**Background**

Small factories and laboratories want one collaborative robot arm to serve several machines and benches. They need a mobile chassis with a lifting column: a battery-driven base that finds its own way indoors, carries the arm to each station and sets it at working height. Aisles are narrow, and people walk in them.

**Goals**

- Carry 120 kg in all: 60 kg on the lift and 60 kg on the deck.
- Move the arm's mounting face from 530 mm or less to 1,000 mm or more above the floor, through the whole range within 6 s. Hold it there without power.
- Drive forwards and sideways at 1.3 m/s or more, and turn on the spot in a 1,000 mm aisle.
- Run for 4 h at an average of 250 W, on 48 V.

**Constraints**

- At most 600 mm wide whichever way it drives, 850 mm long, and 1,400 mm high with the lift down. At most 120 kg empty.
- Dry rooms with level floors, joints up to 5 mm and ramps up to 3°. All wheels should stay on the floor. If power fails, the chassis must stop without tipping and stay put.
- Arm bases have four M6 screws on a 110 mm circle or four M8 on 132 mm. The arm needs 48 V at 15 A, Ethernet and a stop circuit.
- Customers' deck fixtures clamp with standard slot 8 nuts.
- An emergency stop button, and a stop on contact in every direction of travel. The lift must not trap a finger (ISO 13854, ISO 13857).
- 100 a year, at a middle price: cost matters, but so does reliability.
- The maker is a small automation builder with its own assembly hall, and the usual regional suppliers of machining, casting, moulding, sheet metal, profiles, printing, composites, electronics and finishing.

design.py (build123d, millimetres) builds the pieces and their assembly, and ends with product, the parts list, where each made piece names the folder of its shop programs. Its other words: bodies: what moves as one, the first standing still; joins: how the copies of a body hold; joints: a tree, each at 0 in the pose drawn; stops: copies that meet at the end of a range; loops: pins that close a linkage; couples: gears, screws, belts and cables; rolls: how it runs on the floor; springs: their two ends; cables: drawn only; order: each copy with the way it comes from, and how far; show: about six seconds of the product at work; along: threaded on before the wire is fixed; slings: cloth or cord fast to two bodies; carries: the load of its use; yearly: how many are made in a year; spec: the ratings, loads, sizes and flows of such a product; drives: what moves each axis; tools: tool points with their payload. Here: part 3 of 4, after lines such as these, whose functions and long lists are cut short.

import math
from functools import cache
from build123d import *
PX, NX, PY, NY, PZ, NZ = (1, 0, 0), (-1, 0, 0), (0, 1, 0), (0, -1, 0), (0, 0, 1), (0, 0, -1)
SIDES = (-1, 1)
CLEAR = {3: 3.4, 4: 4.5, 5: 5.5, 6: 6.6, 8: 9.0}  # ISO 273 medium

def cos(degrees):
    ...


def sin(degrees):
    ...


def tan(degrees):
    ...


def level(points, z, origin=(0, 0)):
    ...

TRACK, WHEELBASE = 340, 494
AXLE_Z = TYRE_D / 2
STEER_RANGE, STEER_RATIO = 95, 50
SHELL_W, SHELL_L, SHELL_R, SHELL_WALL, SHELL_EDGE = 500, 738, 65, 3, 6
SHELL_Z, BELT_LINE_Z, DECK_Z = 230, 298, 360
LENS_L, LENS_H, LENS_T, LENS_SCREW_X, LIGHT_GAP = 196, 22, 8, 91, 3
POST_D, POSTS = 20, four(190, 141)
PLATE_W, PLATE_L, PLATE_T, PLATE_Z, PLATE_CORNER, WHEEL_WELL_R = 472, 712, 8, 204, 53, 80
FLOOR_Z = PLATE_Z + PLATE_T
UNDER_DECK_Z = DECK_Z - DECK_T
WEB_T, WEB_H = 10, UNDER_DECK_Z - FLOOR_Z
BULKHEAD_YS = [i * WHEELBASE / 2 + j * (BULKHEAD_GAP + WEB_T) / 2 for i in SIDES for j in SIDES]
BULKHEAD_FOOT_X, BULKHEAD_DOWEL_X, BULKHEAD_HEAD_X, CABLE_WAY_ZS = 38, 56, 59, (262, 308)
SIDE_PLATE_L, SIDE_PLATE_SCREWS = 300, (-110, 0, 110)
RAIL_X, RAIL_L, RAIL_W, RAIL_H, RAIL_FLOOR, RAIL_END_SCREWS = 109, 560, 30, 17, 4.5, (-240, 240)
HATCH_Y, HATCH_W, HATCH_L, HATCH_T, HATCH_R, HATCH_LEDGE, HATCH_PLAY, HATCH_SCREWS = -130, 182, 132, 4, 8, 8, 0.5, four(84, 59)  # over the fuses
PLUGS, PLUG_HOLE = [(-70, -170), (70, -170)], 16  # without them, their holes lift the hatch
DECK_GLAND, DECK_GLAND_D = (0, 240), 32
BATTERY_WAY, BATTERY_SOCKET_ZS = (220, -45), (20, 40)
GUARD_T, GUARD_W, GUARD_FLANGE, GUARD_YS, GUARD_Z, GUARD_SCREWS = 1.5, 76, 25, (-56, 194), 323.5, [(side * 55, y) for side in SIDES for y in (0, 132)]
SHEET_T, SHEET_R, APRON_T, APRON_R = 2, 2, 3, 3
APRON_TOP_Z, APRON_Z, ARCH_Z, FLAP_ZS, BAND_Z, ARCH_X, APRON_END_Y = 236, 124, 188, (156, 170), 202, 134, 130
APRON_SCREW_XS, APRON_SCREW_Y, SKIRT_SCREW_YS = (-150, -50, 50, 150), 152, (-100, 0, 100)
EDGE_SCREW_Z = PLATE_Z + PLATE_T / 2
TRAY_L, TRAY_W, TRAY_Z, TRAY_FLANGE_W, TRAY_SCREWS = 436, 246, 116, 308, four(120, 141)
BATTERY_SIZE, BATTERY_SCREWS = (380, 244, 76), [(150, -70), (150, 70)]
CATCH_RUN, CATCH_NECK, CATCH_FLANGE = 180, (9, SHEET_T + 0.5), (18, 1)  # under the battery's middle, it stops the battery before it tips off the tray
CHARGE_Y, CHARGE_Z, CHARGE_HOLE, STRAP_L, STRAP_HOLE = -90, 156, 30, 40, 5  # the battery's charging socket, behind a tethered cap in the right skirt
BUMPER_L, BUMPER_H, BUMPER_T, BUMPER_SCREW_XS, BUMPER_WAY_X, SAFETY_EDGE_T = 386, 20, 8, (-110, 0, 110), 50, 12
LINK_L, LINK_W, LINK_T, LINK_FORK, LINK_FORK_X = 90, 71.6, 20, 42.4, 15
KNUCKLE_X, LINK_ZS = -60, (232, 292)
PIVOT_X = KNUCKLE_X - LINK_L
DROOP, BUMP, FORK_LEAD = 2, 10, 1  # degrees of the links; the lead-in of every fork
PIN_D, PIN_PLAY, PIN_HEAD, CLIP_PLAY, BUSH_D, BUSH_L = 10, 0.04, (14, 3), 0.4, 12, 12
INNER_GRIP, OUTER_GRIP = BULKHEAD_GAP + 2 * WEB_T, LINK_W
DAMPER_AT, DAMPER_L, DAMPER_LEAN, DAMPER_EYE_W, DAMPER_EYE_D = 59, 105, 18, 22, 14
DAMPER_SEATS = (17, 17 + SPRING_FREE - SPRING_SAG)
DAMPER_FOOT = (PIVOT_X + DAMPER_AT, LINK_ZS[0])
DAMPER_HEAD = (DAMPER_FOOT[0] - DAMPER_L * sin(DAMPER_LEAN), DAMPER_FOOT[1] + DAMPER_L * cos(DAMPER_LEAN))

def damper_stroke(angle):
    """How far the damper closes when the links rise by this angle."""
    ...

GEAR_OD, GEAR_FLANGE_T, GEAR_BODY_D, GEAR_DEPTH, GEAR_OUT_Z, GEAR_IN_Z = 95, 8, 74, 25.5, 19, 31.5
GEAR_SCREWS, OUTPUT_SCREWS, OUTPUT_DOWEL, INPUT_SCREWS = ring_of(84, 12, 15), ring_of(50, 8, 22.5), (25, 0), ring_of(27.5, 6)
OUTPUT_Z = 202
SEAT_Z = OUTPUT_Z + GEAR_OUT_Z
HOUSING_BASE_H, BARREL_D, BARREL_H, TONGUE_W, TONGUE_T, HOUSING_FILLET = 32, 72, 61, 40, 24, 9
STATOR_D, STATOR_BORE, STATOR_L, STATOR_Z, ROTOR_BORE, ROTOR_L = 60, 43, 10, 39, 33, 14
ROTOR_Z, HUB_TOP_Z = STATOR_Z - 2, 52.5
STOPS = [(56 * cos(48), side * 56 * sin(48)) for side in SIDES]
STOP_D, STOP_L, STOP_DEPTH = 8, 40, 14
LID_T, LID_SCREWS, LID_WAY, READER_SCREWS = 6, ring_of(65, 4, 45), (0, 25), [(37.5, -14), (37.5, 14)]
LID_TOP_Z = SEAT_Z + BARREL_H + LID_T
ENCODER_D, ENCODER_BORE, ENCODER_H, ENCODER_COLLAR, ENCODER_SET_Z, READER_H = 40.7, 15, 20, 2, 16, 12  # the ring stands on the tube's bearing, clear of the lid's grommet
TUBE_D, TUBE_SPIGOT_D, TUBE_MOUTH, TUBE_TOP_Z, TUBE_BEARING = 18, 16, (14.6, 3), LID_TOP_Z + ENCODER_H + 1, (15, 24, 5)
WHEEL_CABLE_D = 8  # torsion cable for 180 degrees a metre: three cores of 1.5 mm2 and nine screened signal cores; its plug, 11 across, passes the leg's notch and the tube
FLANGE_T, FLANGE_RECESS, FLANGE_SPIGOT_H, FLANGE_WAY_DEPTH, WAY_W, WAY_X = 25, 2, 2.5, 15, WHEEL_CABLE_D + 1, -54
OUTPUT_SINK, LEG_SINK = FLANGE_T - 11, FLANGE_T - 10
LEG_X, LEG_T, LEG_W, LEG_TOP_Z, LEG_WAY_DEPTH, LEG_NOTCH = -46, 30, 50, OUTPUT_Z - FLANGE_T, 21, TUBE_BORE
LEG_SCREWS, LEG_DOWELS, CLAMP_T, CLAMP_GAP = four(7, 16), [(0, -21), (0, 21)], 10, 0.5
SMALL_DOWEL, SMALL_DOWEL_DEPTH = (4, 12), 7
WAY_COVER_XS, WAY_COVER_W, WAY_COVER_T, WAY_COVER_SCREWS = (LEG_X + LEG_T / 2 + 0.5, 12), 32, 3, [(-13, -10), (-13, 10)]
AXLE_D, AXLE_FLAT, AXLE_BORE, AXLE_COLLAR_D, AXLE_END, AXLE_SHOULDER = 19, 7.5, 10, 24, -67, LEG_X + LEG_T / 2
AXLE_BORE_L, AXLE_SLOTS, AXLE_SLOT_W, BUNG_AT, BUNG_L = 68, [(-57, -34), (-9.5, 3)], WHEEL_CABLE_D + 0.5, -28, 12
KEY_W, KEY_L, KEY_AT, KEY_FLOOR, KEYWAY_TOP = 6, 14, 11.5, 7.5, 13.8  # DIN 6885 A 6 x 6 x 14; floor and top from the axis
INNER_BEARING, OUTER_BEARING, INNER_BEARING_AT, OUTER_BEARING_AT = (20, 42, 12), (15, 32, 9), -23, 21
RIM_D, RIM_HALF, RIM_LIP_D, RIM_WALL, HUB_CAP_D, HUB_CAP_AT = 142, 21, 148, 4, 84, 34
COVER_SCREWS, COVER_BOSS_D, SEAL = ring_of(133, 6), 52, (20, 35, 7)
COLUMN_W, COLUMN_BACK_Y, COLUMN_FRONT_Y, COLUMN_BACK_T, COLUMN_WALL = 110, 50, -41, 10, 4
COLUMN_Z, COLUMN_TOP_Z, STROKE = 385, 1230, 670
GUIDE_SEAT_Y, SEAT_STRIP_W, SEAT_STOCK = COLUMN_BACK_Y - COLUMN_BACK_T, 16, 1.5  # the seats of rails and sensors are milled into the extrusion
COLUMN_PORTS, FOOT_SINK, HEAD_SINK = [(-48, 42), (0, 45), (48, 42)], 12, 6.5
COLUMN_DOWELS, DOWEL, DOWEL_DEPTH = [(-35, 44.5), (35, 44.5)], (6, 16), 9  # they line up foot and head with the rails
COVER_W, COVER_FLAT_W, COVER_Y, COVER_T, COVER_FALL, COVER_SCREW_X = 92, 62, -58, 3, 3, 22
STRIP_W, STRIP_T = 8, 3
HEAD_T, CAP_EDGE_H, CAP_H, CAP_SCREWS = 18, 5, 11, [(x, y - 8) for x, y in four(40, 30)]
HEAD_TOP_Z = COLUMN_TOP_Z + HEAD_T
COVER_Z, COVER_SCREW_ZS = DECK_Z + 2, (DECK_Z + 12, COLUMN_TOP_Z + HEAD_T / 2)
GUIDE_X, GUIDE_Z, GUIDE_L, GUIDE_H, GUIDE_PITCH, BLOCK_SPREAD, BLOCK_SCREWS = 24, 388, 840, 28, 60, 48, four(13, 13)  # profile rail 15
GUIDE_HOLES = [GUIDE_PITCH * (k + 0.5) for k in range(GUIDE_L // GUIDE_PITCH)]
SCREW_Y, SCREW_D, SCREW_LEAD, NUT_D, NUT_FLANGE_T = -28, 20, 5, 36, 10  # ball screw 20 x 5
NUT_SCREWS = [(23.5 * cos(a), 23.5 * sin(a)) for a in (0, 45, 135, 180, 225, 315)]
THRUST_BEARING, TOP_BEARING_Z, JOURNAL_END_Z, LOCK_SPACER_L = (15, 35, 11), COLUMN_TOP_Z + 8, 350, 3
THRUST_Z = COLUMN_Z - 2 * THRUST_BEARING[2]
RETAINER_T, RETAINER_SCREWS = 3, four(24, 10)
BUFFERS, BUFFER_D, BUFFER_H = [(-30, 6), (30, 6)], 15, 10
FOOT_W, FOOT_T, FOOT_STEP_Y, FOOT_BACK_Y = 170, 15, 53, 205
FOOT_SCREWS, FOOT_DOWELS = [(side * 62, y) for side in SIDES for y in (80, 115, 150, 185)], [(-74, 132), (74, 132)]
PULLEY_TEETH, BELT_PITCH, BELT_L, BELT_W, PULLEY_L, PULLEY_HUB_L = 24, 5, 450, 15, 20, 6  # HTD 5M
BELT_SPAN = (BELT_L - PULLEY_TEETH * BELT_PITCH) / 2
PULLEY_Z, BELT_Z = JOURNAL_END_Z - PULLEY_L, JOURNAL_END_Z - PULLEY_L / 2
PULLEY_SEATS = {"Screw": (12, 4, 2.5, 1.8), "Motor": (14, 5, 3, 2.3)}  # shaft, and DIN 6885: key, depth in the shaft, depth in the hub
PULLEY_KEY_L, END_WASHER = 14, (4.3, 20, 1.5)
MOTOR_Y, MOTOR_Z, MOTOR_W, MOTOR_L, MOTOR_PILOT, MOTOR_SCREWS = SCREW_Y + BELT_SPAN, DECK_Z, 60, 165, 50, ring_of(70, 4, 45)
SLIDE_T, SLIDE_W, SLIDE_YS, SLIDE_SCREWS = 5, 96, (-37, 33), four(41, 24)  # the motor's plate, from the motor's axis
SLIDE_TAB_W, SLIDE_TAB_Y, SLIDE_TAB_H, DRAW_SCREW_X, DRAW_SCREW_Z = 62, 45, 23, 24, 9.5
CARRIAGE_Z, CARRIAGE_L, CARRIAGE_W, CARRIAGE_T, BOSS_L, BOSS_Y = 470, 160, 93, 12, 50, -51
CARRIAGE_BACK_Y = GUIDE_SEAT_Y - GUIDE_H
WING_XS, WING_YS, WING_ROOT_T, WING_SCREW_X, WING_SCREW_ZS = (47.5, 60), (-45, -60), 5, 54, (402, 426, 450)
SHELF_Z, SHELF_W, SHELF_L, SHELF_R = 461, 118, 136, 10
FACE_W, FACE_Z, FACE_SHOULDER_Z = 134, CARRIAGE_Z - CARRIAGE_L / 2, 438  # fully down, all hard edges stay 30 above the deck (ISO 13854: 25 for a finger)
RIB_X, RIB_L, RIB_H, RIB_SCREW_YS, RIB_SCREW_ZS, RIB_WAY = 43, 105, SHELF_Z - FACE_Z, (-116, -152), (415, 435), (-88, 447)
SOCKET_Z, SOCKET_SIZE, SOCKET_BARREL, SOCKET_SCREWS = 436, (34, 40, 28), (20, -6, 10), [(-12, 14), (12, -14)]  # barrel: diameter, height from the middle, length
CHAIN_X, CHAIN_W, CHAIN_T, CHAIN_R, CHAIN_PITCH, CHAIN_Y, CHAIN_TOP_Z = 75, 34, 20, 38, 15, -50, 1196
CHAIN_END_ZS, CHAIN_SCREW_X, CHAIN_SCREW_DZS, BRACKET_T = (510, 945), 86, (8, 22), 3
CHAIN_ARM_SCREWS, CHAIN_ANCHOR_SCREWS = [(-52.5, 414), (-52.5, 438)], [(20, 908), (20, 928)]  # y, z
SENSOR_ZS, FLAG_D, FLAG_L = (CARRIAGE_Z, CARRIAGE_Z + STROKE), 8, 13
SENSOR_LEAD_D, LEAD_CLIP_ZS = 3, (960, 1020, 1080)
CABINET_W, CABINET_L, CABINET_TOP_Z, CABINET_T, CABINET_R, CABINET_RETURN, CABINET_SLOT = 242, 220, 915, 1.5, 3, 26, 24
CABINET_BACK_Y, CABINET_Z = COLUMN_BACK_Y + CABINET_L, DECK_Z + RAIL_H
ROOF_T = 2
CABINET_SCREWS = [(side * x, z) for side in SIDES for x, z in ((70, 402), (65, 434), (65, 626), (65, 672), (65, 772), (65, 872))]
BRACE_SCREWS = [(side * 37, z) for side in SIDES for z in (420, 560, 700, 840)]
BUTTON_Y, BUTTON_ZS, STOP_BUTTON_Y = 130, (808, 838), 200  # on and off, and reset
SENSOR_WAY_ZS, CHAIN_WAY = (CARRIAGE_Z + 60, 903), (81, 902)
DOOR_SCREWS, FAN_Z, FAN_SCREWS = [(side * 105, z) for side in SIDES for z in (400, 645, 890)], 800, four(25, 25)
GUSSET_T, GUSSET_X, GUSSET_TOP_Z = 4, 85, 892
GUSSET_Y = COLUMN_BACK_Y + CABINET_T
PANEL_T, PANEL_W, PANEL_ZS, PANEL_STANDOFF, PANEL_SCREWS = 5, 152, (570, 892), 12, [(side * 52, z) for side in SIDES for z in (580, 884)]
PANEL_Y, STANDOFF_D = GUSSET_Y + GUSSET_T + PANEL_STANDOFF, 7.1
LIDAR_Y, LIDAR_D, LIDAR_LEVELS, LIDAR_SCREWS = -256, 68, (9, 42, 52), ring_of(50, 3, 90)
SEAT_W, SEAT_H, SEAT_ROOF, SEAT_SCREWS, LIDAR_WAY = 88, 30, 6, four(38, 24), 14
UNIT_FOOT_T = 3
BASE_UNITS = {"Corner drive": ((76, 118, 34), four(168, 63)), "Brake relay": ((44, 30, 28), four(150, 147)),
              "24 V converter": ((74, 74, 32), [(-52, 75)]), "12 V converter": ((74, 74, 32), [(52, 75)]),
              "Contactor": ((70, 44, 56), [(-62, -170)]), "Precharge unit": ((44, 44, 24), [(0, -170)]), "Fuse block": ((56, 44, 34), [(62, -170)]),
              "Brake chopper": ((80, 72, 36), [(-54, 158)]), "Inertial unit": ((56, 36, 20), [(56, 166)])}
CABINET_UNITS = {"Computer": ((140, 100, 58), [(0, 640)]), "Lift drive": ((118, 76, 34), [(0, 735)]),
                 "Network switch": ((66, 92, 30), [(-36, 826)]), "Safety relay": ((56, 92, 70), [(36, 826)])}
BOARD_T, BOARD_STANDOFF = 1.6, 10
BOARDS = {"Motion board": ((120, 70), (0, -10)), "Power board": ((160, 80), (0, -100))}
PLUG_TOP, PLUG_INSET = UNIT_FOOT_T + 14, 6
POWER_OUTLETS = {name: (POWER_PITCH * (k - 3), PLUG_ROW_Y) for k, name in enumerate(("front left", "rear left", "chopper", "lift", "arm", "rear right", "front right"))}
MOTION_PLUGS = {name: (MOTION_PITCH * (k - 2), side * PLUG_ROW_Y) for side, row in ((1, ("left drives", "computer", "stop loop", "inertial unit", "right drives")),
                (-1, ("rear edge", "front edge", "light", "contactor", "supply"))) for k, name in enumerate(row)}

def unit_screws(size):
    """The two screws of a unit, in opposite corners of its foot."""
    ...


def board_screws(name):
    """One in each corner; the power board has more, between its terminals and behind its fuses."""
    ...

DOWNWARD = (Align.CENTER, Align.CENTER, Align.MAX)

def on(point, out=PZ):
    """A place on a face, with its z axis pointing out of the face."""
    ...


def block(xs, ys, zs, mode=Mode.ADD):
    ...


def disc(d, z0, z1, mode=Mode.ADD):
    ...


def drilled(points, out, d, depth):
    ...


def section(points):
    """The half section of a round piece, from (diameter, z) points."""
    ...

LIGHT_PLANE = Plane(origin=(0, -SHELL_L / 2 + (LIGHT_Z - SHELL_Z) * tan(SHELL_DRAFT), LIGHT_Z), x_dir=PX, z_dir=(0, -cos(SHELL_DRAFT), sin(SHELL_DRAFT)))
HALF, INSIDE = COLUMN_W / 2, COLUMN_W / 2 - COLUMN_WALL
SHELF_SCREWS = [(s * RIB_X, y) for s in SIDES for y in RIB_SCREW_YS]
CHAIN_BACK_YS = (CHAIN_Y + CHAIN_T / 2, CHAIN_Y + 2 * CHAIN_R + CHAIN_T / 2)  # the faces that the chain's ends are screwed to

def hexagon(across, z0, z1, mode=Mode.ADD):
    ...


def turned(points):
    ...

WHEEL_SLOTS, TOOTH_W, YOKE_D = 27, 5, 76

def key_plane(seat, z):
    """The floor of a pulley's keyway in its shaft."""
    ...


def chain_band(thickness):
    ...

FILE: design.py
@cache
def make_drag_chain():
    y, bend, wall = CHAIN_Y + CHAIN_R, CHAIN_TOP_Z - CHAIN_T / 2 - CHAIN_R, 1.6
    gaps = [Location((0, y + side * CHAIN_R, z)) for side, end in zip(SIDES, CHAIN_END_ZS) for z in range(int(bend), end + 28, -CHAIN_PITCH)]
    gaps += [Location((0, y + CHAIN_R * cos(a), bend + CHAIN_R * sin(a)), (a, 0, 0)) for a in (22.5 * k for k in range(1, 8))]
    with BuildPart() as chain:
        extrude(chain_band(CHAIN_T), amount=CHAIN_W / 2, both=True)
        extrude(chain_band(CHAIN_T - 2 * wall), amount=CHAIN_W / 2 - wall, both=True, mode=Mode.SUBTRACT)
        with Locations(*gaps):
            Box(CHAIN_W - 2 * wall, CHAIN_T + 2, 3, mode=Mode.SUBTRACT)
        for back, end in zip(CHAIN_BACK_YS, CHAIN_END_ZS):  # the end links' screws, and the way to them
            points = [(CHAIN_SCREW_X - CHAIN_X, back, end + z) for z in CHAIN_SCREW_DZS]
            drilled(points, PY, CLEAR[3], wall)
            drilled([(x, v - CHAIN_T, z) for x, v, z in points], NY, 6.5, wall)
    return chain.part


@cache
def make_lidar_base():
    with BuildPart() as base:
        disc(LIDAR_D, 0, LIDAR_LEVELS[0])
        chamfer(base.edges().sort_by(Axis.Z)[-1], 1.5)
        drilled(level(LIDAR_SCREWS, 0), NZ, 3, 6)
    return base.part


@cache
def make_lidar_window():
    return turned([(0, LIDAR_LEVELS[0]), (LIDAR_D - 3, LIDAR_LEVELS[0]), (LIDAR_D - 2, LIDAR_LEVELS[1]), (0, LIDAR_LEVELS[1])])


@cache
def make_lidar_top():
    with BuildPart() as top:
        disc(LIDAR_D, *LIDAR_LEVELS[1:])
        fillet(top.edges().sort_by(Axis.Z)[-1], 7)
    return top.part


@cache
def make_unit(name):
    """An enclosed electrical unit: a foot with two screws, a finned case and its plugs."""
    size = (BASE_UNITS | CABINET_UNITS)[name][0]
    x, y, h = size[0] / 2, size[1] / 2, size[2]
    with BuildPart() as unit:
        block((-x, x), (-y, y), (0, UNIT_FOOT_T))
        block((10 - x, x - 10), (-y, y), (0, h))
        if min(size[:2]) > 70:
            with Locations((0, 0, h)):
                with GridLocations(7, 1, int((2 * x - 24) // 7), 1):
                    Box(4, 2 * y, 10, mode=Mode.SUBTRACT)
        for side in SIDES:
            block((side * (x - 10), side * (x - 2)), (11 - y, y - 11), (UNIT_FOOT_T + 3, PLUG_TOP))
        drilled(level(unit_screws(size), 0), NZ, CLEAR[4], UNIT_FOOT_T)
    return unit.part


@cache
def make_battery():
    x, y, h = BATTERY_SIZE[0] / 2, BATTERY_SIZE[1] / 2, BATTERY_SIZE[2]
    with BuildPart() as pack:
        block((-x, x), (-y, y), (0, h))
        chamfer(pack.edges().filter_by(Axis.X) + pack.faces().sort_by(Axis.X)[0].edges(), 4)
        block((x, x + 26), (0, 100), (h / 2 - 6, h / 2 + 6))  # its handle
        block((x, x + 18), (8, 92), (0, h), Mode.SUBTRACT)
        block((x, BATTERY_WAY[0] + 8), (BATTERY_WAY[1] - 18, BATTERY_WAY[1] + 18), BATTERY_SOCKET_ZS)  # its socket and plug
        with Locations(on((PLATE_W / 2 - 5, CHARGE_Y, CHARGE_Z - TRAY_Z - SHEET_T), PX)):  # its charging socket
            Cylinder(12, PLATE_W / 2 - 5 - x, align=DOWNWARD)
            Cylinder(9, 12, align=DOWNWARD, mode=Mode.SUBTRACT)
        drilled(level([*BATTERY_SCREWS, (0, 0)], 0), NZ, 6, 10)
    return pack.part


@cache
def make_safety_edge():
    with BuildPart() as edge:
        block((-BUMPER_L / 2, BUMPER_L / 2), (-SAFETY_EDGE_T, 0), (-BUMPER_H / 2, BUMPER_H / 2))
        fillet(edge.edges().filter_by(Axis.X).group_by(Axis.Y)[0], 5)
    return edge.part


@cache
def make_push_button():
    with BuildPart() as button:
        revolve(section([(0, 9), (12, 9), (13, 8), (13, 6), (16, 6), (18, 4), (18, 0), (16, 0), (16, -26), (0, -26)]), Axis.Z)
    return button.part


@cache
def make_stop_button():
    with BuildPart() as button:
        revolve(section([(0, 39), (30, 38), (40, 33), (40, 24), (24, 20), (22, 11), (29.5, 11), (29.5, 0), (22, 0), (22, -47), (0, -47)]), Axis.Z)
    return button.part


@cache
def make_panel_nut(d, across):
    with BuildPart() as nut:
        hexagon(across, 0, 4)
        disc(d, 0, 4, Mode.SUBTRACT)
    return nut.part


@cache
def make_fan():
    with BuildPart() as fan:
        with BuildSketch():
            RectangleRounded(60, 60, 4)
            Circle(28.5, mode=Mode.SUBTRACT)
            Circle(13)
            with PolarLocations(20, 7):
                Rectangle(19, 2, rotation=20)
        extrude(amount=15)
        drilled(level(FAN_SCREWS, 0), NZ, 4, 15)
    return fan.part


# ================================================================ where each copy goes, in the order of assembly

PLACES, BODIES, JOINS, ORDER = {}, {"frame": []}, [], []
JOINTS, STOPS_MET, LOOPS, COUPLES, SPRINGS, DRIVES, WHEELS = [], [], [], [], [], [], []


class Bench:
    """A group that is built aside: it keeps each copy's place, its body and the step that puts it in."""

    def __init__(self, name, frame=Location(), body="frame"):
        self.name, self.frame, self.body, self.steps = name, frame, body, []

    def point(self, *p):
        return [round(v, 4) for v in (self.frame * Pos(*p)).position]

    def way(self, v):
        return [round(a - b, 4) for a, b in zip(self.point(*v), self.point(0, 0, 0))]

    def copy(self, piece, place=Location(), body=None):
        PLACES.setdefault(piece, []).append(self.frame * place)
        name = f"{piece}-{len(PLACES[piece])}"
        BODIES.setdefault(body or self.body, []).append(name)
        return name

    def fit(self, names, way=None, travel=0):
        self.steps.append({"put": names, **({"from": self.way(way), "travel": travel} if way else {})})

    def put(self, piece, place=Location(), way=None, travel=0, body=None):
        name = self.copy(piece, place, body)
        self.fit([name], way, travel)
        return name

    def several(self, piece, points, out, travel=35, body=None):
        names = [self.copy(piece, on(p, out), body) for p in points]
        self.fit(names, out, travel)
        return names

    def screws(self, kind, points, out, body=None):
        return self.several(kind, points, out, int(kind.partition(",")[0].rpartition("x")[2]) + 2, body)

    def bearing(self, piece, place, way, travel, inner, outer):
        rings = [self.copy(piece + " inner ring", place, inner), self.copy(piece + " outer ring", place, outer)]
        self.fit(rings, way, travel)
        return rings

    def take(self, group, way, travel):
        ORDER.append({"group": group.name, "steps": group.steps})
        self.fit(["@" + group.name], way, travel)


def join(kind, base, *others):
    JOINS.extend([other, base, kind] for other in others)


def hinge(bench, name, parent, at, axis, body=None, **more):
    JOINTS.append({"name": name, "type": "hinge", "on": parent, "moves": body or name, "at": bench.point(*at), "axis": bench.way(axis), **more})


def hub_wheel(name, frame):
    """The hub motor, round its fixed hollow axle."""
    fixed, turning = name + " steering", name + " wheel"
    wheel, lid = Bench(name + " hub wheel", frame, turning), Bench(name + " wheel cover", frame, turning)
    rim = wheel.put("Wheel rim")
    outer = wheel.bearing("Outer wheel bearing", Pos(0, 0, OUTER_BEARING_AT), NZ, 55, fixed, turning)
    motor = [wheel.copy(piece, body=fixed) for piece in ("Wheel motor stator", "Wheel motor windings", "Wheel motor Hall board")] + [wheel.copy("Wheel motor magnet ring")]
    wheel.fit(motor, NZ, 45)
    tyre = wheel.put("Tyre", way=NZ, travel=50)
    shaft = Bench(name + " axle", frame, fixed)
    axle = shaft.put("Wheel axle")
    shaft.put("Axle key", Plane(origin=(0, -KEY_FLOOR, KEY_AT), x_dir=PZ, z_dir=NY).location, NY, 8)
    join("press", axle, shaft.put("Cable bung", Pos(0, 0, BUNG_AT), NZ, 52))
    cover = lid.put("Wheel cover")
    inner = lid.bearing("Inner wheel bearing", Pos(0, 0, INNER_BEARING_AT), PZ, 15, fixed, turning)
    seal = lid.put("Axle seal", Pos(0, 0, INNER_BEARING_AT - SEAL[2]), NZ, 10)
    shaft.take(lid, NZ, 60)  # onto the bare axle; only then is the cable threaded in, bare end first
    wheel.take(shaft, NZ, 60)
    wheel.screws("Countersunk screw M4x12, thread lock", level(COVER_SCREWS, -RIM_HALF - RIM_WALL), NZ)  # the cover's face is laid in flange sealant
    join("press", rim, outer[1])
    join("glue", rim, motor[3], tyre)
    join("press", axle, motor[0])  # the key carries the torque; the inner rings slide onto the axle, up to its shoulders
    join("press", cover, inner[1], seal)
    WHEELS.append([turning, tyre])
    DRIVES.append({"joint": turning, "by": [motor[0], motor[3]], "rated": 11, "peak": 30, "speed": 1010, "brake": False})  # without power, its brake relay shorts the phases; it parks with its wheels steered across each other
    return wheel


def steering_unit(name, frame):
    """Housing, motor, reducer, encoder, leg and wheel of one corner."""
    knuckle, steered, rotor = name + " knuckle", name + " steering", name + " rotor"
    unit, gear, arm = Bench(name + " module", frame, knuckle), Bench(name + " reducer", frame, knuckle), Bench(name + " arm", frame, steered)
    seat = Pos(0, 0, SEAT_Z)
    housing = unit.put("Steering housing", seat)
    for side in SIDES:
        join("press", housing, *unit.several("Pivot bush", [(KNUCKLE_X, side * TONGUE_W / 2, z) for z in LINK_ZS], (0, side, 0), 15))
    stator = seat * Pos(0, 0, STATOR_Z)
    motor = [unit.copy("Steering motor stator", stator), unit.copy("Steering motor windings", stator), unit.copy("Steering motor Hall board", stator * Pos(0, 0, STATOR_L + 4.5)),
             unit.copy("Steering motor rotor", seat * Pos(0, 0, ROTOR_Z), rotor)]
    unit.fit(motor, NZ, 60)
    reducer = [gear.copy("Steering reducer housing", seat), gear.copy("Steering reducer output", seat, steered), gear.copy("Steering reducer input", seat, rotor)]
    gear.fit(reducer)
    hub = gear.put("Rotor hub", seat, PZ, 10, rotor)
    gear.screws("Cap screw M3x25, thread lock", level(INPUT_SCREWS, SEAT_Z + HUB_TOP_Z), PZ, rotor)
    unit.take(gear, NZ, 60)
    unit.screws("Cap screw M3x16, thread lock", level(GEAR_SCREWS, SEAT_Z - GEAR_FLANGE_T), NZ)
    for x, y in STOPS:
        low = SEAT_Z + STOP_DEPTH - STOP_L
        dowel = unit.put("Stop dowel", Pos(x, y, low), NZ, 20)
        join("press", housing, dowel)
        join("glue", dowel, unit.put("Stop sleeve", Pos(x, y, low), NZ, 20))
    flange = arm.put("Steering flange", Pos(0, 0, LEG_TOP_Z))
    tube = arm.put("Cable tube", way=PZ, travel=15)
    join("press", flange, tube, *arm.several("Steering dowel", level([OUTPUT_DOWEL], OUTPUT_Z - SMALL_DOWEL_DEPTH), PZ, 10))
    post = Bench(name + " leg", frame, steered)
    leg = post.put("Wheel leg", Pos(LEG_X, 0, AXLE_Z))
    join("press", leg, *post.several("Steering dowel", level(LEG_DOWELS, LEG_TOP_Z - SMALL_DOWEL_DEPTH, (LEG_X, 0)), PZ, 10))
    arm.take(post, NZ, 10)
    arm.screws("Cap screw M6x20, thread lock", level(LEG_SCREWS, OUTPUT_Z - LEG_SINK, (LEG_X, 0)), PZ)
    unit.take(arm, NZ, 120)
    unit.screws("Cap screw M4x16, thread lock", level(OUTPUT_SCREWS, LEG_TOP_Z + OUTPUT_SINK), NZ, steered)
    top = Bench(name + " lid", frame, knuckle)  # its bearing centres the lid, and so the reader, on the tube
    lid = top.put("Steering lid", seat * Pos(0, 0, BARREL_H))
    rings = top.bearing("Tube bearing", Pos(0, 0, LID_TOP_Z - TUBE_BEARING[2]), PZ, 8, steered, knuckle)
    join("press", lid, rings[1], *top.several("Lid grommet", level([LID_WAY], LID_TOP_Z), PZ, 8))
    unit.take(top, PZ, 35)
    unit.screws("Cap screw M3x12", level(LID_SCREWS, LID_TOP_Z), PZ)
    unit.fit([unit.copy("Steering encoder ring", Pos(0, 0, LID_TOP_Z), steered), unit.copy("Steering encoder reader", Pos(0, 0, LID_TOP_Z))], PZ, 25)
    unit.screws("Cap screw M3x12", level(READER_SCREWS, LID_TOP_Z + 6.8), PZ)
    for out in (PX, PY):
        unit.screws("Set screw M4x6, thread lock", [Vector(out) * (ENCODER_BORE / 2 + 6) + Vector(0, 0, LID_TOP_Z + ENCODER_SET_Z)], out, steered)
    join("press", tube, *unit.several("Tube grommet", [(0, 0, TUBE_TOP_Z)], PZ, 8, steered))  # slit, so that it goes on after the wheel's cable is drawn through; the cable turns freely in it
    unit.put("Cable cover", Pos(0, 0, LEG_TOP_Z), NZ, 10, steered)
    unit.screws("Countersunk screw M3x8, thread lock", level(WAY_COVER_SCREWS, LEG_TOP_Z - WAY_COVER_T), NZ, steered)
    unit.take(hub_wheel(name, frame * Plane(origin=(0, 0, AXLE_Z), x_dir=PY, z_dir=PX).location), NZ, 40)
    unit.put("Axle clamp", Pos(LEG_X, 0, AXLE_Z - AXLE_FLAT), NZ, 15, steered)
    unit.screws("Countersunk screw M6x20, thread lock", level(LEG_SCREWS, AXLE_Z - AXLE_FLAT - CLAMP_T, (LEG_X, 0)), NZ, steered)  # 5 N m each
    join("glue", housing, motor[0])
    join("glue", hub, motor[3])
    hinge(unit, name + " steer", knuckle, (0, 0, OUTPUT_Z), PZ, steered, range=[-STEER_RANGE, STEER_RANGE])
    hinge(unit, rotor, knuckle, (0, 0, SEAT_Z + ROTOR_Z), PZ)
    JOINTS.append({"name": name + " wheel", "type": "hinge", "on": steered, "moves": name + " wheel", "at": unit.point(0, 0, AXLE_Z), "axis": PX})
    COUPLES.append({"follows": rotor, "drive": name + " steer", "ratio": -STEER_RATIO, "between": [reducer[2], reducer[1]], "unit": True})
    DRIVES.append({"joint": name + " steer", "by": [motor[0], motor[3]], "rated": 17, "peak": 48, "speed": 180, "brake": False})
    return unit

def corner(robot, name, side, end):
    """Two parallel links and a spring damper hold a steering unit between a pair of bulkheads."""
    frame = Location((side * TRACK / 2, end * WHEELBASE / 2, 0), (0, 0, 90 - 90 * side))
    here, outward = Bench(name, frame), side * end
    here.steps = robot.steps
    lower, upper, damper, rod = (f"{name} {part}" for part in ("lower link", "upper link", "damper", "damper rod"))

    def pinned(piece, grip, x, z, body):
        here.several(piece, [(x, outward * grip / 2, z)], (0, outward, 0), grip + 10, body)
        here.put("Pin clip", Plane(origin=(x, -outward * (grip / 2 + CLIP_PLAY + 0.15), z), x_dir=NZ, z_dir=(0, -outward, 0)).location, PZ, 14, body)

    for body, z in zip((lower, upper), LINK_ZS):
        link = Bench(body + " with bushes", frame, body)
        arm = link.put("Suspension link", Pos(PIVOT_X, 0, z))
        for s in SIDES:
            join("press", arm, *link.several("Pivot bush", [(PIVOT_X, s * LINK_W / 2, z)], (0, s, 0), 15))
        here.take(link, PX, 120)
        pinned("Inner pin", INNER_GRIP, PIVOT_X, z, "frame")
    strut, lean = Bench(name + " strut", frame), Location((DAMPER_FOOT[0], 0, DAMPER_FOOT[1]), (0, -DAMPER_LEAN, 0))
    shock = [strut.copy("Damper body", lean, damper), strut.copy("Damper rod", lean, rod), strut.copy("Damper spring", lean * Pos(0, 0, DAMPER_SEATS[0]), rod)]  # the spring stands on the rod's seat
    strut.fit(shock)
    for piece, eye, (x, z), body in (("Short spacer", shock[1], DAMPER_FOOT, rod), ("Long spacer", shock[0], DAMPER_HEAD, damper)):
        for s in SIDES:
            join("press", eye, *strut.several(piece, [(x, s * DAMPER_EYE_W / 2, z)], (0, s, 0), 15, body))
    here.take(strut, PX, 110)
    pinned("Outer pin", OUTER_GRIP, *DAMPER_FOOT, lower)
    pinned("Inner pin", INNER_GRIP, *DAMPER_HEAD, "frame")
    hinge(here, name + " suspension", "frame", (PIVOT_X, 0, LINK_ZS[0]), NY, lower, range=[-DROOP, BUMP])
    hinge(here, upper, "frame", (PIVOT_X, 0, LINK_ZS[1]), NY)
    hinge(here, name + " knuckle", lower, (KNUCKLE_X, 0, LINK_ZS[0]), NY)
    hinge(here, damper, "frame", (DAMPER_HEAD[0], 0, DAMPER_HEAD[1]), NY)
    JOINTS.append({"name": rod, "type": "slide", "on": damper, "moves": rod, "at": here.point(DAMPER_FOOT[0], 0, DAMPER_FOOT[1]), "axis": here.way((-sin(DAMPER_LEAN), 0, cos(DAMPER_LEAN))),
                   "range": [damper_stroke(-DROOP), damper_stroke(BUMP)]})
    here.take(steering_unit(name, frame), PX, 150)
    for body, z in zip((lower, upper), LINK_ZS):
        pinned("Outer pin", OUTER_GRIP, KNUCKLE_X, z, body)
    LOOPS.append({"between": [upper, name + " knuckle"], "at": here.point(KNUCKLE_X, 0, LINK_ZS[1]), "axis": PY})
    LOOPS.append({"between": [rod, lower], "at": here.point(DAMPER_FOOT[0], 0, DAMPER_FOOT[1]), "axis": PY})
    SPRINGS.append({"copy": shock[2], **{key: [body, here.point(*(lean * Pos(0, 0, z)).position)] for key, body, z in (("from", rod, DAMPER_SEATS[0]), ("to", damper, DAMPER_SEATS[1]))}})
    STOPS_MET.extend({"joint": name + " suspension", "at": angle, "between": shock[:2]} for angle in (-DROOP, BUMP))


def lift():
    """The column with its guides, ball screw, belt and motor."""
    column, slide = Bench("column"), Bench("carriage", body="carriage")
    body = column.put("Column body", Pos(0, 0, COLUMN_Z))
    for z, out in ((COLUMN_Z + DOWEL_DEPTH, NZ), (COLUMN_TOP_Z - DOWEL_DEPTH, PZ)):
        join("press", body, *column.several("Column dowel", level(COLUMN_DOWELS, z), out, 12))
    for side in SIDES:
        column.put("Guide rail", Pos(side * GUIDE_X, GUIDE_SEAT_Y, GUIDE_Z), NY, 90)
        column.screws("Cap screw M4x16, thread lock", [(side * GUIDE_X, GUIDE_SEAT_Y - 9.7, GUIDE_Z + z) for z in GUIDE_HOLES], NY)
    join("press", body, *column.several("Edge grommet", [(0, COLUMN_BACK_Y, z) for z in SENSOR_WAY_ZS], PY, 12))
    for z in SENSOR_ZS:
        column.put("Limit sensor", Pos(0, GUIDE_SEAT_Y, z), NY, 90)
        column.screws("Cap screw M3x10", [(0, GUIDE_SEAT_Y - 4, z + dz) for dz in (-11, 11)], NY)
    clips = [column.copy("Lead clip", Pos(0, GUIDE_SEAT_Y, z)) for z in LEAD_CLIP_ZS]
    column.fit(clips, NY, 90)
    join("glue", body, *clips)
    for dz in (BLOCK_SPREAD, -BLOCK_SPREAD):
        column.fit([column.copy("Guide block", Pos(side * GUIDE_X, GUIDE_SEAT_Y, CARRIAGE_Z + dz), "carriage") for side in SIDES], NZ, 170)
    carriage = slide.put("Carriage", Pos(0, 0, CARRIAGE_Z))
    slide.several("Limit flag", [(0, CARRIAGE_BACK_Y, CARRIAGE_Z)], PY, 12)
    column.take(slide, NY, 70)
    column.screws("Cap screw M4x16, thread lock", [(i * GUIDE_X + x, CARRIAGE_BACK_Y - CARRIAGE_T, CARRIAGE_Z + j * BLOCK_SPREAD + z) for i in SIDES for j in SIDES for x, z in BLOCK_SCREWS], NY, "carriage")
    axis, nut_z = Pos(0, SCREW_Y, 0), CARRIAGE_Z - BOSS_L / 2
    spindle = [column.copy("Ball screw", axis, "ball screw"), column.copy("Ball nut", axis * Pos(0, 0, nut_z), "carriage")]
    column.fit(spindle, NZ, 880)
    column.screws("Cap screw M6x20, thread lock", level(NUT_SCREWS, nut_z - NUT_FLANGE_T, (0, SCREW_Y)), NZ, "carriage")
    base, buffer_z = Bench("foot"), CARRIAGE_Z - CARRIAGE_L / 2 - BUFFER_H
    foot = base.put("Column foot", Pos(0, 0, DECK_Z))
    for k in range(2):
        base.bearing("Thrust bearing", axis * Pos(0, 0, THRUST_Z + k * THRUST_BEARING[2]), PZ, 30, "ball screw", "frame")
    base.put("Bearing retainer", axis * Pos(0, 0, COLUMN_Z), PZ, 10)
    base.screws("Button screw M4x10", level(RETAINER_SCREWS, COLUMN_Z + RETAINER_T, (0, SCREW_Y)), PZ)
    low = base.several("Lift buffer", level(BUFFERS, buffer_z), PZ, 20)
    column.take(base, NZ, 75)
    column.screws("Cap screw M6x25", level(COLUMN_PORTS, DECK_Z + FOOT_SINK), NZ)
    column.put("Lock nut spacer", axis * Pos(0, 0, THRUST_Z - LOCK_SPACER_L), NZ, 45, "ball screw")
    column.put("Lock nut", axis * Pos(0, 0, THRUST_Z - LOCK_SPACER_L), NZ, 40, "ball screw")  # preloads the pair of bearings, and is set with thread lock
    drive = Bench("lift drive unit", Pos(0, MOTOR_Y, 0))
    motor = [drive.copy("Lift motor", Pos(0, 0, MOTOR_Z)), drive.copy("Lift motor shaft", Pos(0, 0, MOTOR_Z), "lift motor")]
    drive.fit(motor)
    pulleys = []
    for bench, place, seat, turning in ((column, axis, "Screw", "ball screw"), (drive, Location(), "Motor", "lift motor")):
        bench.put(seat + " pulley key", place * key_plane(seat, BELT_Z).location, PX, 8, turning)
        pulleys.append(bench.put(seat + " pulley", place * Pos(0, 0, PULLEY_Z), NZ, 30, turning))
        end = (place * Pos(0, 0, PULLEY_Z - END_WASHER[2])).position
        bench.put("End washer", Pos(end), NZ, 5, turning)
        bench.screws("Button screw M4x10, thread lock", [end], NZ, turning)
    drive.screws("Set screw M4x6, thread lock", [(0, PULLEY_SEATS["Motor"][0] / 2 + 6, PULLEY_Z + PULLEY_L + PULLEY_HUB_L / 2)], PY, "lift motor")
    drive.put("Motor plate", Pos(0, 0, MOTOR_Z), NZ, 65)
    drive.screws("Countersunk screw M5x12, thread lock", level(MOTOR_SCREWS, MOTOR_Z - SLIDE_T), NZ)
    column.take(drive, NZ, 175)
    column.several("Clamp washer", level(SLIDE_SCREWS, DECK_Z + FOOT_T, (0, MOTOR_Y)), PZ, 5)
    column.screws("Cap screw M6x25", level(SLIDE_SCREWS, DECK_Z + FOOT_T + 1.6, (0, MOTOR_Y)), PZ)  # these and the draw screws are reached through the cabinet's door
    column.screws("Cap screw M5x30", [(s * DRAW_SCREW_X, FOOT_BACK_Y, DECK_Z + DRAW_SCREW_Z) for s in SIDES], PY)
    belt = column.copy("Timing belt", Pos(0, SCREW_Y + BELT_SPAN / 2, BELT_Z))
    column.steps.append({"put": [belt], "in_place": "wound"})  # the endless belt is slipped over the pulleys, then the draw screws pull the motor back
    top = Bench("head")
    top.put("Column head", Pos(0, 0, COLUMN_TOP_Z))
    high = top.several("Lift buffer", level(BUFFERS, COLUMN_TOP_Z), NZ, 15)
    column.take(top, PZ, 35)
    column.screws("Cap screw M6x25", level(COLUMN_PORTS[::2], HEAD_TOP_Z - HEAD_SINK), PZ)
    column.bearing("Floating bearing", axis * Pos(0, 0, TOP_BEARING_Z), PZ, 20, "ball screw", "frame")
    join("snap", spindle[0], column.put("Screw circlip", axis * Pos(0, 0, TOP_BEARING_Z + OUTER_BEARING[2]), PZ, 8, "ball screw"))
    for side in SIDES:
        join("glue", body, column.put("Slot strip", Pos(side * (HALF - STRIP_W / 2), COLUMN_FRONT_Y, COLUMN_Z), (side, 0, 0), 20))
    column.put("Front cover", Pos(0, 0, COVER_Z), NY, 20)
    column.screws("Countersunk screw M3x10", [(s * COVER_SCREW_X, COVER_Y, z) for s in SIDES for z in COVER_SCREW_ZS], NY)
    column.put("Top cap", Pos(0, 0, HEAD_TOP_Z), PZ, 15)
    column.screws("Cap screw M4x10, thread lock", level(CAP_SCREWS, HEAD_TOP_Z + 3), PZ)
    JOINTS.append({"name": "lift", "type": "slide", "on": "frame", "moves": "carriage", "at": [0, CARRIAGE_BACK_Y, CARRIAGE_Z], "axis": PZ, "range": [0, STROKE]})
    hinge(column, "ball screw", "frame", (0, SCREW_Y, COLUMN_Z), PZ)
    hinge(column, "lift motor", "frame", (0, MOTOR_Y, MOTOR_Z), PZ)
    STOPS_MET.extend({"joint": "lift", "at": at, "between": [carriage, buffers[0]]} for at, buffers in ((0, low), (STROKE, high)))
    COUPLES.append({"follows": "ball screw", "drive": "lift", "ratio": -360 / SCREW_LEAD, "between": spindle, "unit": True})
    COUPLES.append({"follows": "lift motor", "drive": "ball screw", "between": pulleys, "belt": belt})
    DRIVES.append({"joint": "lift", "by": motor, "rated": 1390, "peak": 1390, "speed": 150, "brake": True})  # the drive's current is limited to the motor's rated value, to spare the head's screws
    return column


def arm_bracket():
    bracket, back = Bench("arm bracket", body="carriage"), WING_YS[1]
    join("glue", bracket.put("Face plate"), bracket.put("Face lip", Pos(0, back - WEB_T, FACE_Z), NZ, 10))
    ribs = [bracket.put("Shelf rib", Pos(side * RIB_X, 0, 0), NY, 20) for side in SIDES]
    join("press", ribs[1], *bracket.several("Rib grommet", [(RIB_X + WEB_T / 2, *RIB_WAY)], PX, 12))
    bracket.screws("Countersunk screw M6x20, thread lock", [(s * RIB_X, back, z) for s in SIDES for z in RIB_SCREW_ZS], PY)
    face = Plane.XZ.offset(WEB_T - back).location * Pos(0, SOCKET_Z)
    bracket.put("Arm socket", face, NY, 20)
    bracket.screws("Cap screw M3x10", [(face * Pos(x, y, 4)).position for x, y in SOCKET_SCREWS], NY)
    bracket.put("Arm shelf", Pos(0, 0, SHELF_Z), PZ, 15)
    bracket.screws("Countersunk screw M6x20, thread lock", level(SHELF_SCREWS, SHELF_Z + WEB_T), PZ)
    return bracket


def mount_units(bench, units, plane):
    for piece, (size, spots) in units.items():
        for spot in spots:
            place = plane.location * Pos(*spot)
            bench.put(piece, place, tuple(plane.z_dir), 20)
            bench.screws("Cap screw M4x8, thread lock", [(place * Pos(x, y, UNIT_FOOT_T)).position for x, y in unit_screws(size)], tuple(plane.z_dir))


def cabinet(robot):
    box = Bench("cabinet")
    roof = box.put("Cabinet roof", Pos(0, 0, CABINET_TOP_Z))
    for side, piece in zip(SIDES, ("Left cabinet wall", "Right cabinet wall")):
        wall = box.put(piece, way=NZ, travel=10)
        join("weld", roof, wall)  # TIG, ground flush
        join("press", wall, *box.several("Clinch nut", [(x, CABINET_BACK_Y - CABINET_T, z) for x, z in DOOR_SCREWS if x * side > 0], NY, 10))  # clinched
    join("press", wall, *box.several("Chain grommet", [(CHAIN_WAY[0], GUSSET_Y, CHAIN_WAY[1])], PY, 5))
    robot.take(box, PZ, 560)
    for side, piece in zip(SIDES, ("Left gusset", "Right gusset")):
        brace = Bench(piece.lower() + " with standoffs")
        gusset, standoffs = brace.put(piece), [brace.copy("Panel standoff", on((x, GUSSET_Y, z), PY)) for x, z in PANEL_SCREWS if x * side > 0]
        brace.fit(standoffs, NY, 20)
        join("press", gusset, *standoffs)  # clinched by their heads, flush with the sheet
        ORDER.append({"group": brace.name, "steps": brace.steps})
        robot.steps.append({"put": ["@" + brace.name], "path": [[0, 20, 0], [side * 6, 0, 0], [0, 220, 0]]})  # round the motor
    inside = GUSSET_Y + GUSSET_T
    robot.screws("Cap screw M8x30", level(FOOT_SCREWS, DECK_Z + FOOT_T + GUSSET_T), PZ)
    robot.screws("Cap screw M6x16", [(x, inside, z) for x, z in BRACE_SCREWS], PY)
    robot.screws("Button screw M4x6", [(x, COLUMN_BACK_Y, z) for x, z in CABINET_SCREWS], NY)
    panel = Bench("equipment")
    panel.put("Equipment panel", Pos(0, PANEL_Y, 0))
    mount_units(panel, CABINET_UNITS, Plane(origin=(0, PANEL_Y + PANEL_T, 0), x_dir=NX, z_dir=PY))
    robot.take(panel, PY, 220)
    robot.screws("Cap screw M4x10, thread lock", [(x, PANEL_Y + PANEL_T, z) for x, z in PANEL_SCREWS], PY)
    for piece, nut, points, out, t, travel in (("Push button", "Button nut", [(CABINET_W / 2, BUTTON_Y, z) for z in BUTTON_ZS], PX, CABINET_T, 28),
                                                ("Emergency stop button", "Stop button nut", [(0, STOP_BUTTON_Y, CABINET_TOP_Z)], PZ, ROOF_T, 48)):
        robot.several(piece, points, out, 50)
        robot.several(nut, [Vector(p) - Vector(out) * t for p in points], tuple(-Vector(out)), travel)
    door = Bench("door")
    door.put("Cabinet door", Pos(0, CABINET_BACK_Y, 0))
    door.put("Fan", Plane.XZ.offset(-CABINET_BACK_Y).location * Pos(0, FAN_Z), NY, 10)
    door.screws("Button screw M4x10", [(x, CABINET_BACK_Y + CABINET_T, FAN_Z + z) for x, z in FAN_SCREWS], PY)
    robot.take(door, PY, 40)
    robot.screws("Button screw M4x6", [(x, CABINET_BACK_Y + CABINET_T, z) for x, z in DOOR_SCREWS], PY)


def shell():
    hood, inside = Bench("shell"), LIGHT_PLANE.offset(-SHELL_WALL)
    skin, behind = hood.put("Shell"), tuple(-inside.z_dir)
    for x, y in POSTS:
        post = hood.put("Shell post", Pos(x, y, FLOOR_Z), NZ, 20)
        join("glue", skin, post)
        join("press", post, *hood.several("Post insert", [(x, y, FLOOR_Z)], NZ, 12))  # knurled, and melted in
    light = Bench("light bar", inside.location)
    lens = light.put("Light lens")
    light.several("Light spacer", [(s * LENS_SCREW_X, 0, -LENS_T) for s in SIDES], NZ, 10)
    light.put("Light board", Pos(0, 0, -LENS_T - LIGHT_GAP - BOARD_T), NZ, 10)
    light.screws("Cap screw M3x12", [(s * LENS_SCREW_X, 0, -LENS_T - LIGHT_GAP - BOARD_T) for s in SIDES], NZ)
    hood.take(light, behind, 20)
    join("glue", skin, lens)
    return hood


def underbody(robot):
    for turn in (0, 180):
        end, outside, z = Bench(f"apron {turn}", Rot(0, 0, turn)), -PLATE_L / 2 - APRON_T, APRON_Z + BUMPER_H / 2
        end.put("Apron")
        bar = end.put("Bumper bar", Pos(0, outside, z), NY, 10)
        end.screws("Button screw M4x10", [(x, outside + APRON_T, z) for x in BUMPER_SCREW_XS], PY)
        join("press", bar, *end.several("Edge grommet", [(BUMPER_WAY_X, outside + APRON_T, z)], PY, 12))
        join("glue", bar, end.put("Safety edge", Pos(0, outside - BUMPER_T, z), NY, 10))
        fitting = Bench("fitting", end.frame)
        fitting.steps = robot.steps
        fitting.take(end, NY, 230)
        fitting.screws("Button screw M4x10", [(x, outside, EDGE_SCREW_Z) for x in APRON_SCREW_XS], NY)
        for side in SIDES:
            fitting.screws("Button screw M4x10", [(side * (PLATE_W / 2 + APRON_T), -APRON_SCREW_Y, EDGE_SCREW_Z)], (side, 0, 0))
    robot.put("Battery tray", way=NZ, travel=100)
    robot.screws("Cap screw M5x10", level(TRAY_SCREWS, PLATE_Z - SHEET_T), NZ)
    robot.take(shell(), PZ, 240)
    robot.screws("Cap screw M5x16", level(POSTS, PLATE_Z - SHEET_T), NZ)
    robot.put("Battery", Pos(0, 0, TRAY_Z + SHEET_T), PX, 450)
    robot.screws("Button screw M6x10", level(BATTERY_SCREWS, TRAY_Z), NZ)
    robot.put("Battery catch", Pos(0, 0, TRAY_Z + SHEET_T), NZ, 10)
    robot.screws("Button screw M6x10", [(0, 0, TRAY_Z + SHEET_T - CATCH_NECK[1] - CATCH_FLANGE[1])], NZ)
    for side in SIDES:
        skirt = robot.put("Side skirt", Location((side * PLATE_W / 2, 0, 0), (0, 0, 90 - 90 * side)), NZ, 125)
        hole = Plane(origin=(side * (PLATE_W / 2 + SHEET_T), side * CHARGE_Y, CHARGE_Z), x_dir=(0, side, 0), z_dir=(side, 0, 0))
        join("press", skirt, robot.put("Skirt cap", hole.location, (side, 0, 0), 8))
        robot.screws("Button screw M4x10", [(side * (PLATE_W / 2 + SHEET_T), y, EDGE_SCREW_Z) for y in SKIRT_SCREW_YS], (side, 0, 0))


def whole_robot():
    robot = Bench("robot")
    robot.put("Main plate", Pos(0, 0, PLATE_Z))
    for k, y in enumerate(BULKHEAD_YS, 1):
        web = Bench(f"bulkhead {k}")
        plate, out = web.put("Bulkhead", Pos(0, y, FLOOR_Z)), (-1) ** k
        join("press", plate, *web.several("Bulkhead dowel", [(s * BULKHEAD_DOWEL_X, y, FLOOR_Z + 9) for s in SIDES], NZ, 12))
        join("press", plate, *web.several("Bulkhead grommet", [(0, y + out * WEB_T / 2, z) for z in CABLE_WAY_ZS], (0, out, 0), 12))
        robot.take(web, PZ, 15)
    robot.screws("Cap screw M6x20, thread lock", [(s * BULKHEAD_FOOT_X, y, PLATE_Z) for s in SIDES for y in BULKHEAD_YS], NZ)
    robot.fit([robot.copy("Side plate", Pos(s * RAIL_X, 0, FLOOR_Z)) for s in SIDES], PZ, 15)
    robot.screws("Cap screw M6x20, thread lock", [(s * RAIL_X, y, PLATE_Z) for s in SIDES for y in SIDE_PLATE_SCREWS], NZ)
    for name, (side, end) in CORNERS.items():
        corner(robot, name, side, end)
    mount_units(robot, BASE_UNITS, Plane.XY.offset(FLOOR_Z))
    for piece, (_, spot) in BOARDS.items():
        robot.several("Board standoff", level(board_screws(piece), FLOOR_Z, spot), PZ, 10)
        robot.put(piece, Pos(*spot, FLOOR_Z + BOARD_STANDOFF), PZ, 20)
        robot.screws("Cap screw M3x8", level(board_screws(piece), FLOOR_Z + BOARD_STANDOFF + BOARD_T, spot), PZ)
    top = Bench("deck")
    deck = top.put("Deck plate", Pos(0, 0, DECK_Z))
    join("press", deck, *top.several("Foot dowel", level(FOOT_DOWELS, DECK_Z - 10), PZ, 15))
    join("press", deck, *top.several("Deck gland", level([DECK_GLAND], DECK_Z), PZ, 15))
    top.put("Belt guard", way=NZ, travel=10)
    top.screws("Button screw M4x8, thread lock", level(GUARD_SCREWS, UNDER_DECK_Z - GUARD_T), NZ)
    eye = Bench("lidar", Pos(0, LIDAR_Y, DECK_Z))
    eye.put("Lidar seat")
    eye.fit([eye.copy(piece, Pos(0, 0, SEAT_H)) for piece in ("Lidar base", "Lidar window", "Lidar top")], PZ, 10)
    eye.screws("Cap screw M3x10", level(LIDAR_SCREWS, SEAT_H - SEAT_ROOF), NZ)
    top.take(eye, PZ, 15)
    top.screws("Cap screw M4x20", level(SEAT_SCREWS, UNDER_DECK_Z, (0, LIDAR_Y)), NZ)
    robot.take(top, PZ, 15)
    robot.screws("Countersunk screw M6x25", [(s * BULKHEAD_HEAD_X, y, DECK_Z) for s in SIDES for y in BULKHEAD_YS], PZ)
    robot.fit([robot.copy("Deck rail", Pos(s * RAIL_X, 0, DECK_Z)) for s in SIDES], PZ, 15)
    for kind, ys in (("Countersunk screw M6x25", SIDE_PLATE_SCREWS), ("Countersunk screw M6x16", RAIL_END_SCREWS)):
        robot.screws(kind, [(s * RAIL_X, y, DECK_Z + RAIL_FLOOR) for s in SIDES for y in ys], PZ)
    hatch = Bench("hatch")
    join("snap", hatch.put("Fuse hatch", Pos(0, HATCH_Y, DECK_Z)), *hatch.several("Deck plug", level(PLUGS, DECK_Z), PZ, 10))
    robot.take(hatch, PZ, 15)
    robot.screws("Countersunk screw M4x10", level(HATCH_SCREWS, DECK_Z, (0, HATCH_Y)), PZ)
    underbody(robot)
    robot.take(lift(), PZ, 60)
    cabinet(robot)
    robot.take(arm_bracket(), NY, 20)
    robot.screws("Cap screw M6x20, thread lock", [(s * WING_SCREW_X, WING_YS[1] - WEB_T, z) for s in SIDES for z in WING_SCREW_ZS], NY, "carriage")
    for piece, x, screws, body in (("Chain arm", WING_XS[1], CHAIN_ARM_SCREWS, "carriage"), ("Chain anchor", HALF, CHAIN_ANCHOR_SCREWS, "frame")):
        robot.put(piece, way=PX, travel=20, body=body)
        robot.screws("Button screw M4x8, thread lock", [(x + BRACKET_T, y, z) for y, z in screws], PX, body)
    robot.put("Drag chain", Pos(CHAIN_X, 0, 0), PX, 40)
    for back, end, body in zip(CHAIN_BACK_YS, CHAIN_END_ZS, ("carriage", "frame")):
        robot.screws("Cap screw M3x5, thread lock", [(CHAIN_SCREW_X, back - 1.6, end + z) for z in CHAIN_SCREW_DZS], NY, body)
    ORDER.extend(robot.steps)


CORNERS = {"front left": (-1, -1), "front right": (1, -1), "rear left": (-1, 1), "rear right": (1, 1)}
whole_robot()


# ================================================================ cables

CABLES, BEND_DIAMETERS = [], 3.2
RED, ORANGE, GREY_LEAD = "red rubber", "orange rubber", "#a4a5a7 rubber"
LOOM_ZS, LOOM_YS = (262, 274, 286, 298), (160, 175, 190, 205)  # the levels that cables run on, in the base and in the cabinet
SLACK_Z, SLACK_WAY = 310, [(-5, 115), (45, 235)]  # a wheel cable's free loop over its drive takes the steering's twist; outboard and inward from the steering axis
LANES = {"lift": (-4.5, -5.5), "arm": (4.5, -5.5), "24 V": (-8, 2), "12 V": (8, 2), "stop loop": (-3, 7.5), "lidar": (3.2, 7.5), "CAN": (0, 0.5), "on and off": (0, -10)}  # side by side in the deck gland


def cable(d, *route, finish="black rubber", bend=BEND_DIAMETERS):
    """A cable along straight runs with round bends; a body's name in the route holds the corners that follow it."""
    body, corners = "frame", []
    for item in route:
        if isinstance(item, str):
            body = item
        else:
            corners.append((body, Vector(item)))
    ways = [(b - a).normalized() for (_, a), (_, b) in zip(corners, corners[1:])]
    through = [(*corners[0], ways[0])]
    for (body, corner_), before, after in zip(corners[1:], ways, ways[1:]):
        back = bend * d * tan(before.get_angle(after) / 2)
        through += [(body, corner_ - before * back, before), (body, corner_ + after * back, after)]
    through.append((*corners[-1], ways[-1]))
    through = [b for a, b in zip([None, *through], through) if not a or (b[1] - a[1]).length > 1]
    CABLES.append({"d": d, "finish": finish, "through": [[body, [round(v, 2) for v in at], [round(v, 4) for v in way]] for body, at, way in through]})


def base_plug(name, side, along, spot=None):
    size, spots = BASE_UNITS[name]
    x, y = spot or spots[0]
    return (x + side * (size[0] / 2 - PLUG_INSET), y + along, FLOOR_Z + PLUG_TOP)


def board_plug(name, at):
    x, y = BOARDS[name][1]
    return (x + at[0], y + at[1], FLOOR_Z + BOARD_STANDOFF + BOARD_T)


def cabinet_plug(name, side, along):
    size, [(x, z)] = CABINET_UNITS[name]
    return (side * (size[0] / 2 - PLUG_INSET) - x, PANEL_Y + PANEL_T + PLUG_TOP, z + along)


def motion_plug(name):
    return board_plug("Motion board", MOTION_PLUGS[name])


def drive_plug(name, outer, along):
    (side, end), (x, y) = CORNERS[name], map(abs, BASE_UNITS["Corner drive"][1][0])
    return base_plug("Corner drive", side * outer, end * along, (side * x, end * y))


def rise(plug, z):
    return (*plug[:2], z)


def forward(plug, y):
    return (plug[0], y, plug[2])


def base_cable(d, start, z, end, *via, **more):
    cable(d, start, rise(start, z), *[(*p, z) for p in via], rise(end, z), end, **more)


def cabinet_cable(d, start, y, end, **more):
    cable(d, start, forward(start, y), forward(end, y), end, **more)


def riser(lane, z):
    """Along under the belt, through the rear bulkhead and the deck gland, and up to a height in the cabinet."""
    (x, dy), gland = LANES[lane], DECK_GLAND[1]
    return [(x, MOTOR_Y, CABLE_WAY_ZS[1] - dy), (x, gland + dy, CABLE_WAY_ZS[1] - dy), (x, gland + dy, z)]


def button(z):
    return [(55, BUTTON_Y, z), (CABINET_W / 2 - 26, BUTTON_Y, z)]


def trunk(d, lane, start, z, end, **more):
    cable(d, start, rise(start, z), *riser(lane, end[2]), forward(end, LOOM_YS[0]), end, **more)


def corner_cables(name, side, end):
    def at(x, inward, z):
        return (side * (TRACK / 2 + x), end * (WHEELBASE / 2 - inward), z)

    wheel, motor, encoder = drive_plug(name, -1, 22), drive_plug(name, -1, 33), drive_plug(name, 1, 30)
    groove, arch, lead, fan = LEG_TOP_Z + WAY_W / 2, TUBE_TOP_Z + 33, -side * end * LID_WAY[1], BUNG_AT + BUNG_L + 2
    slack = [at(x, inward, SLACK_Z) for x, inward in SLACK_WAY]
    cable(WHEEL_CABLE_D, name + " steering", at(fan, 0, AXLE_Z), at(WAY_X, 0, AXLE_Z), at(WAY_X, 0, groove), at(2, 0, groove), at(2, 0, SEAT_Z), at(0, 0, LID_TOP_Z),
          name + " knuckle", at(0, 0, arch), "frame", *slack, (wheel[0], *slack[-1][1:]), rise(wheel, SLACK_Z), wheel, bend=3.05)
    for core in (-2.4, 0, 2.4):  # inside the hub its jacket ends, and its cores fan out through the axle's outer slot
        cable(2.3, name + " steering", at(fan, core, AXLE_Z), at(-2, core, AXLE_Z), at(-2, core, AXLE_Z + YOKE_D / 2 - 6), finish=ORANGE)
    x, y = map(abs, BASE_UNITS["Brake relay"][1][0])
    base_cable(6, drive_plug(name, -1, 44), LOOM_ZS[0], base_plug("Brake relay", -side, 0, (side * x, end * y)), finish=ORANGE)
    cable(5, name + " knuckle", at(0, lead, SEAT_Z + STATOR_Z + STATOR_L + 6), at(0, lead, arch - 18), at(-30, lead + 30, arch - 18), "frame", rise(motor, LOOM_ZS[2]), motor)
    cable(4, name + " knuckle", at(38, 17.5, LID_TOP_Z + 4), at(42, 60, LID_TOP_Z + 4), "frame", at(42, 125, LOOM_ZS[0]), rise(encoder, LOOM_ZS[0]), encoder, finish=GREY_LEAD)
    outlet, inlet = board_plug("Power board", POWER_OUTLETS[name]), drive_plug(name, -1, -30)
    base_cable(7, outlet, LOOM_ZS[1], inlet, *[(outlet[0], inlet[1])] * (end > 0), finish=ORANGE)
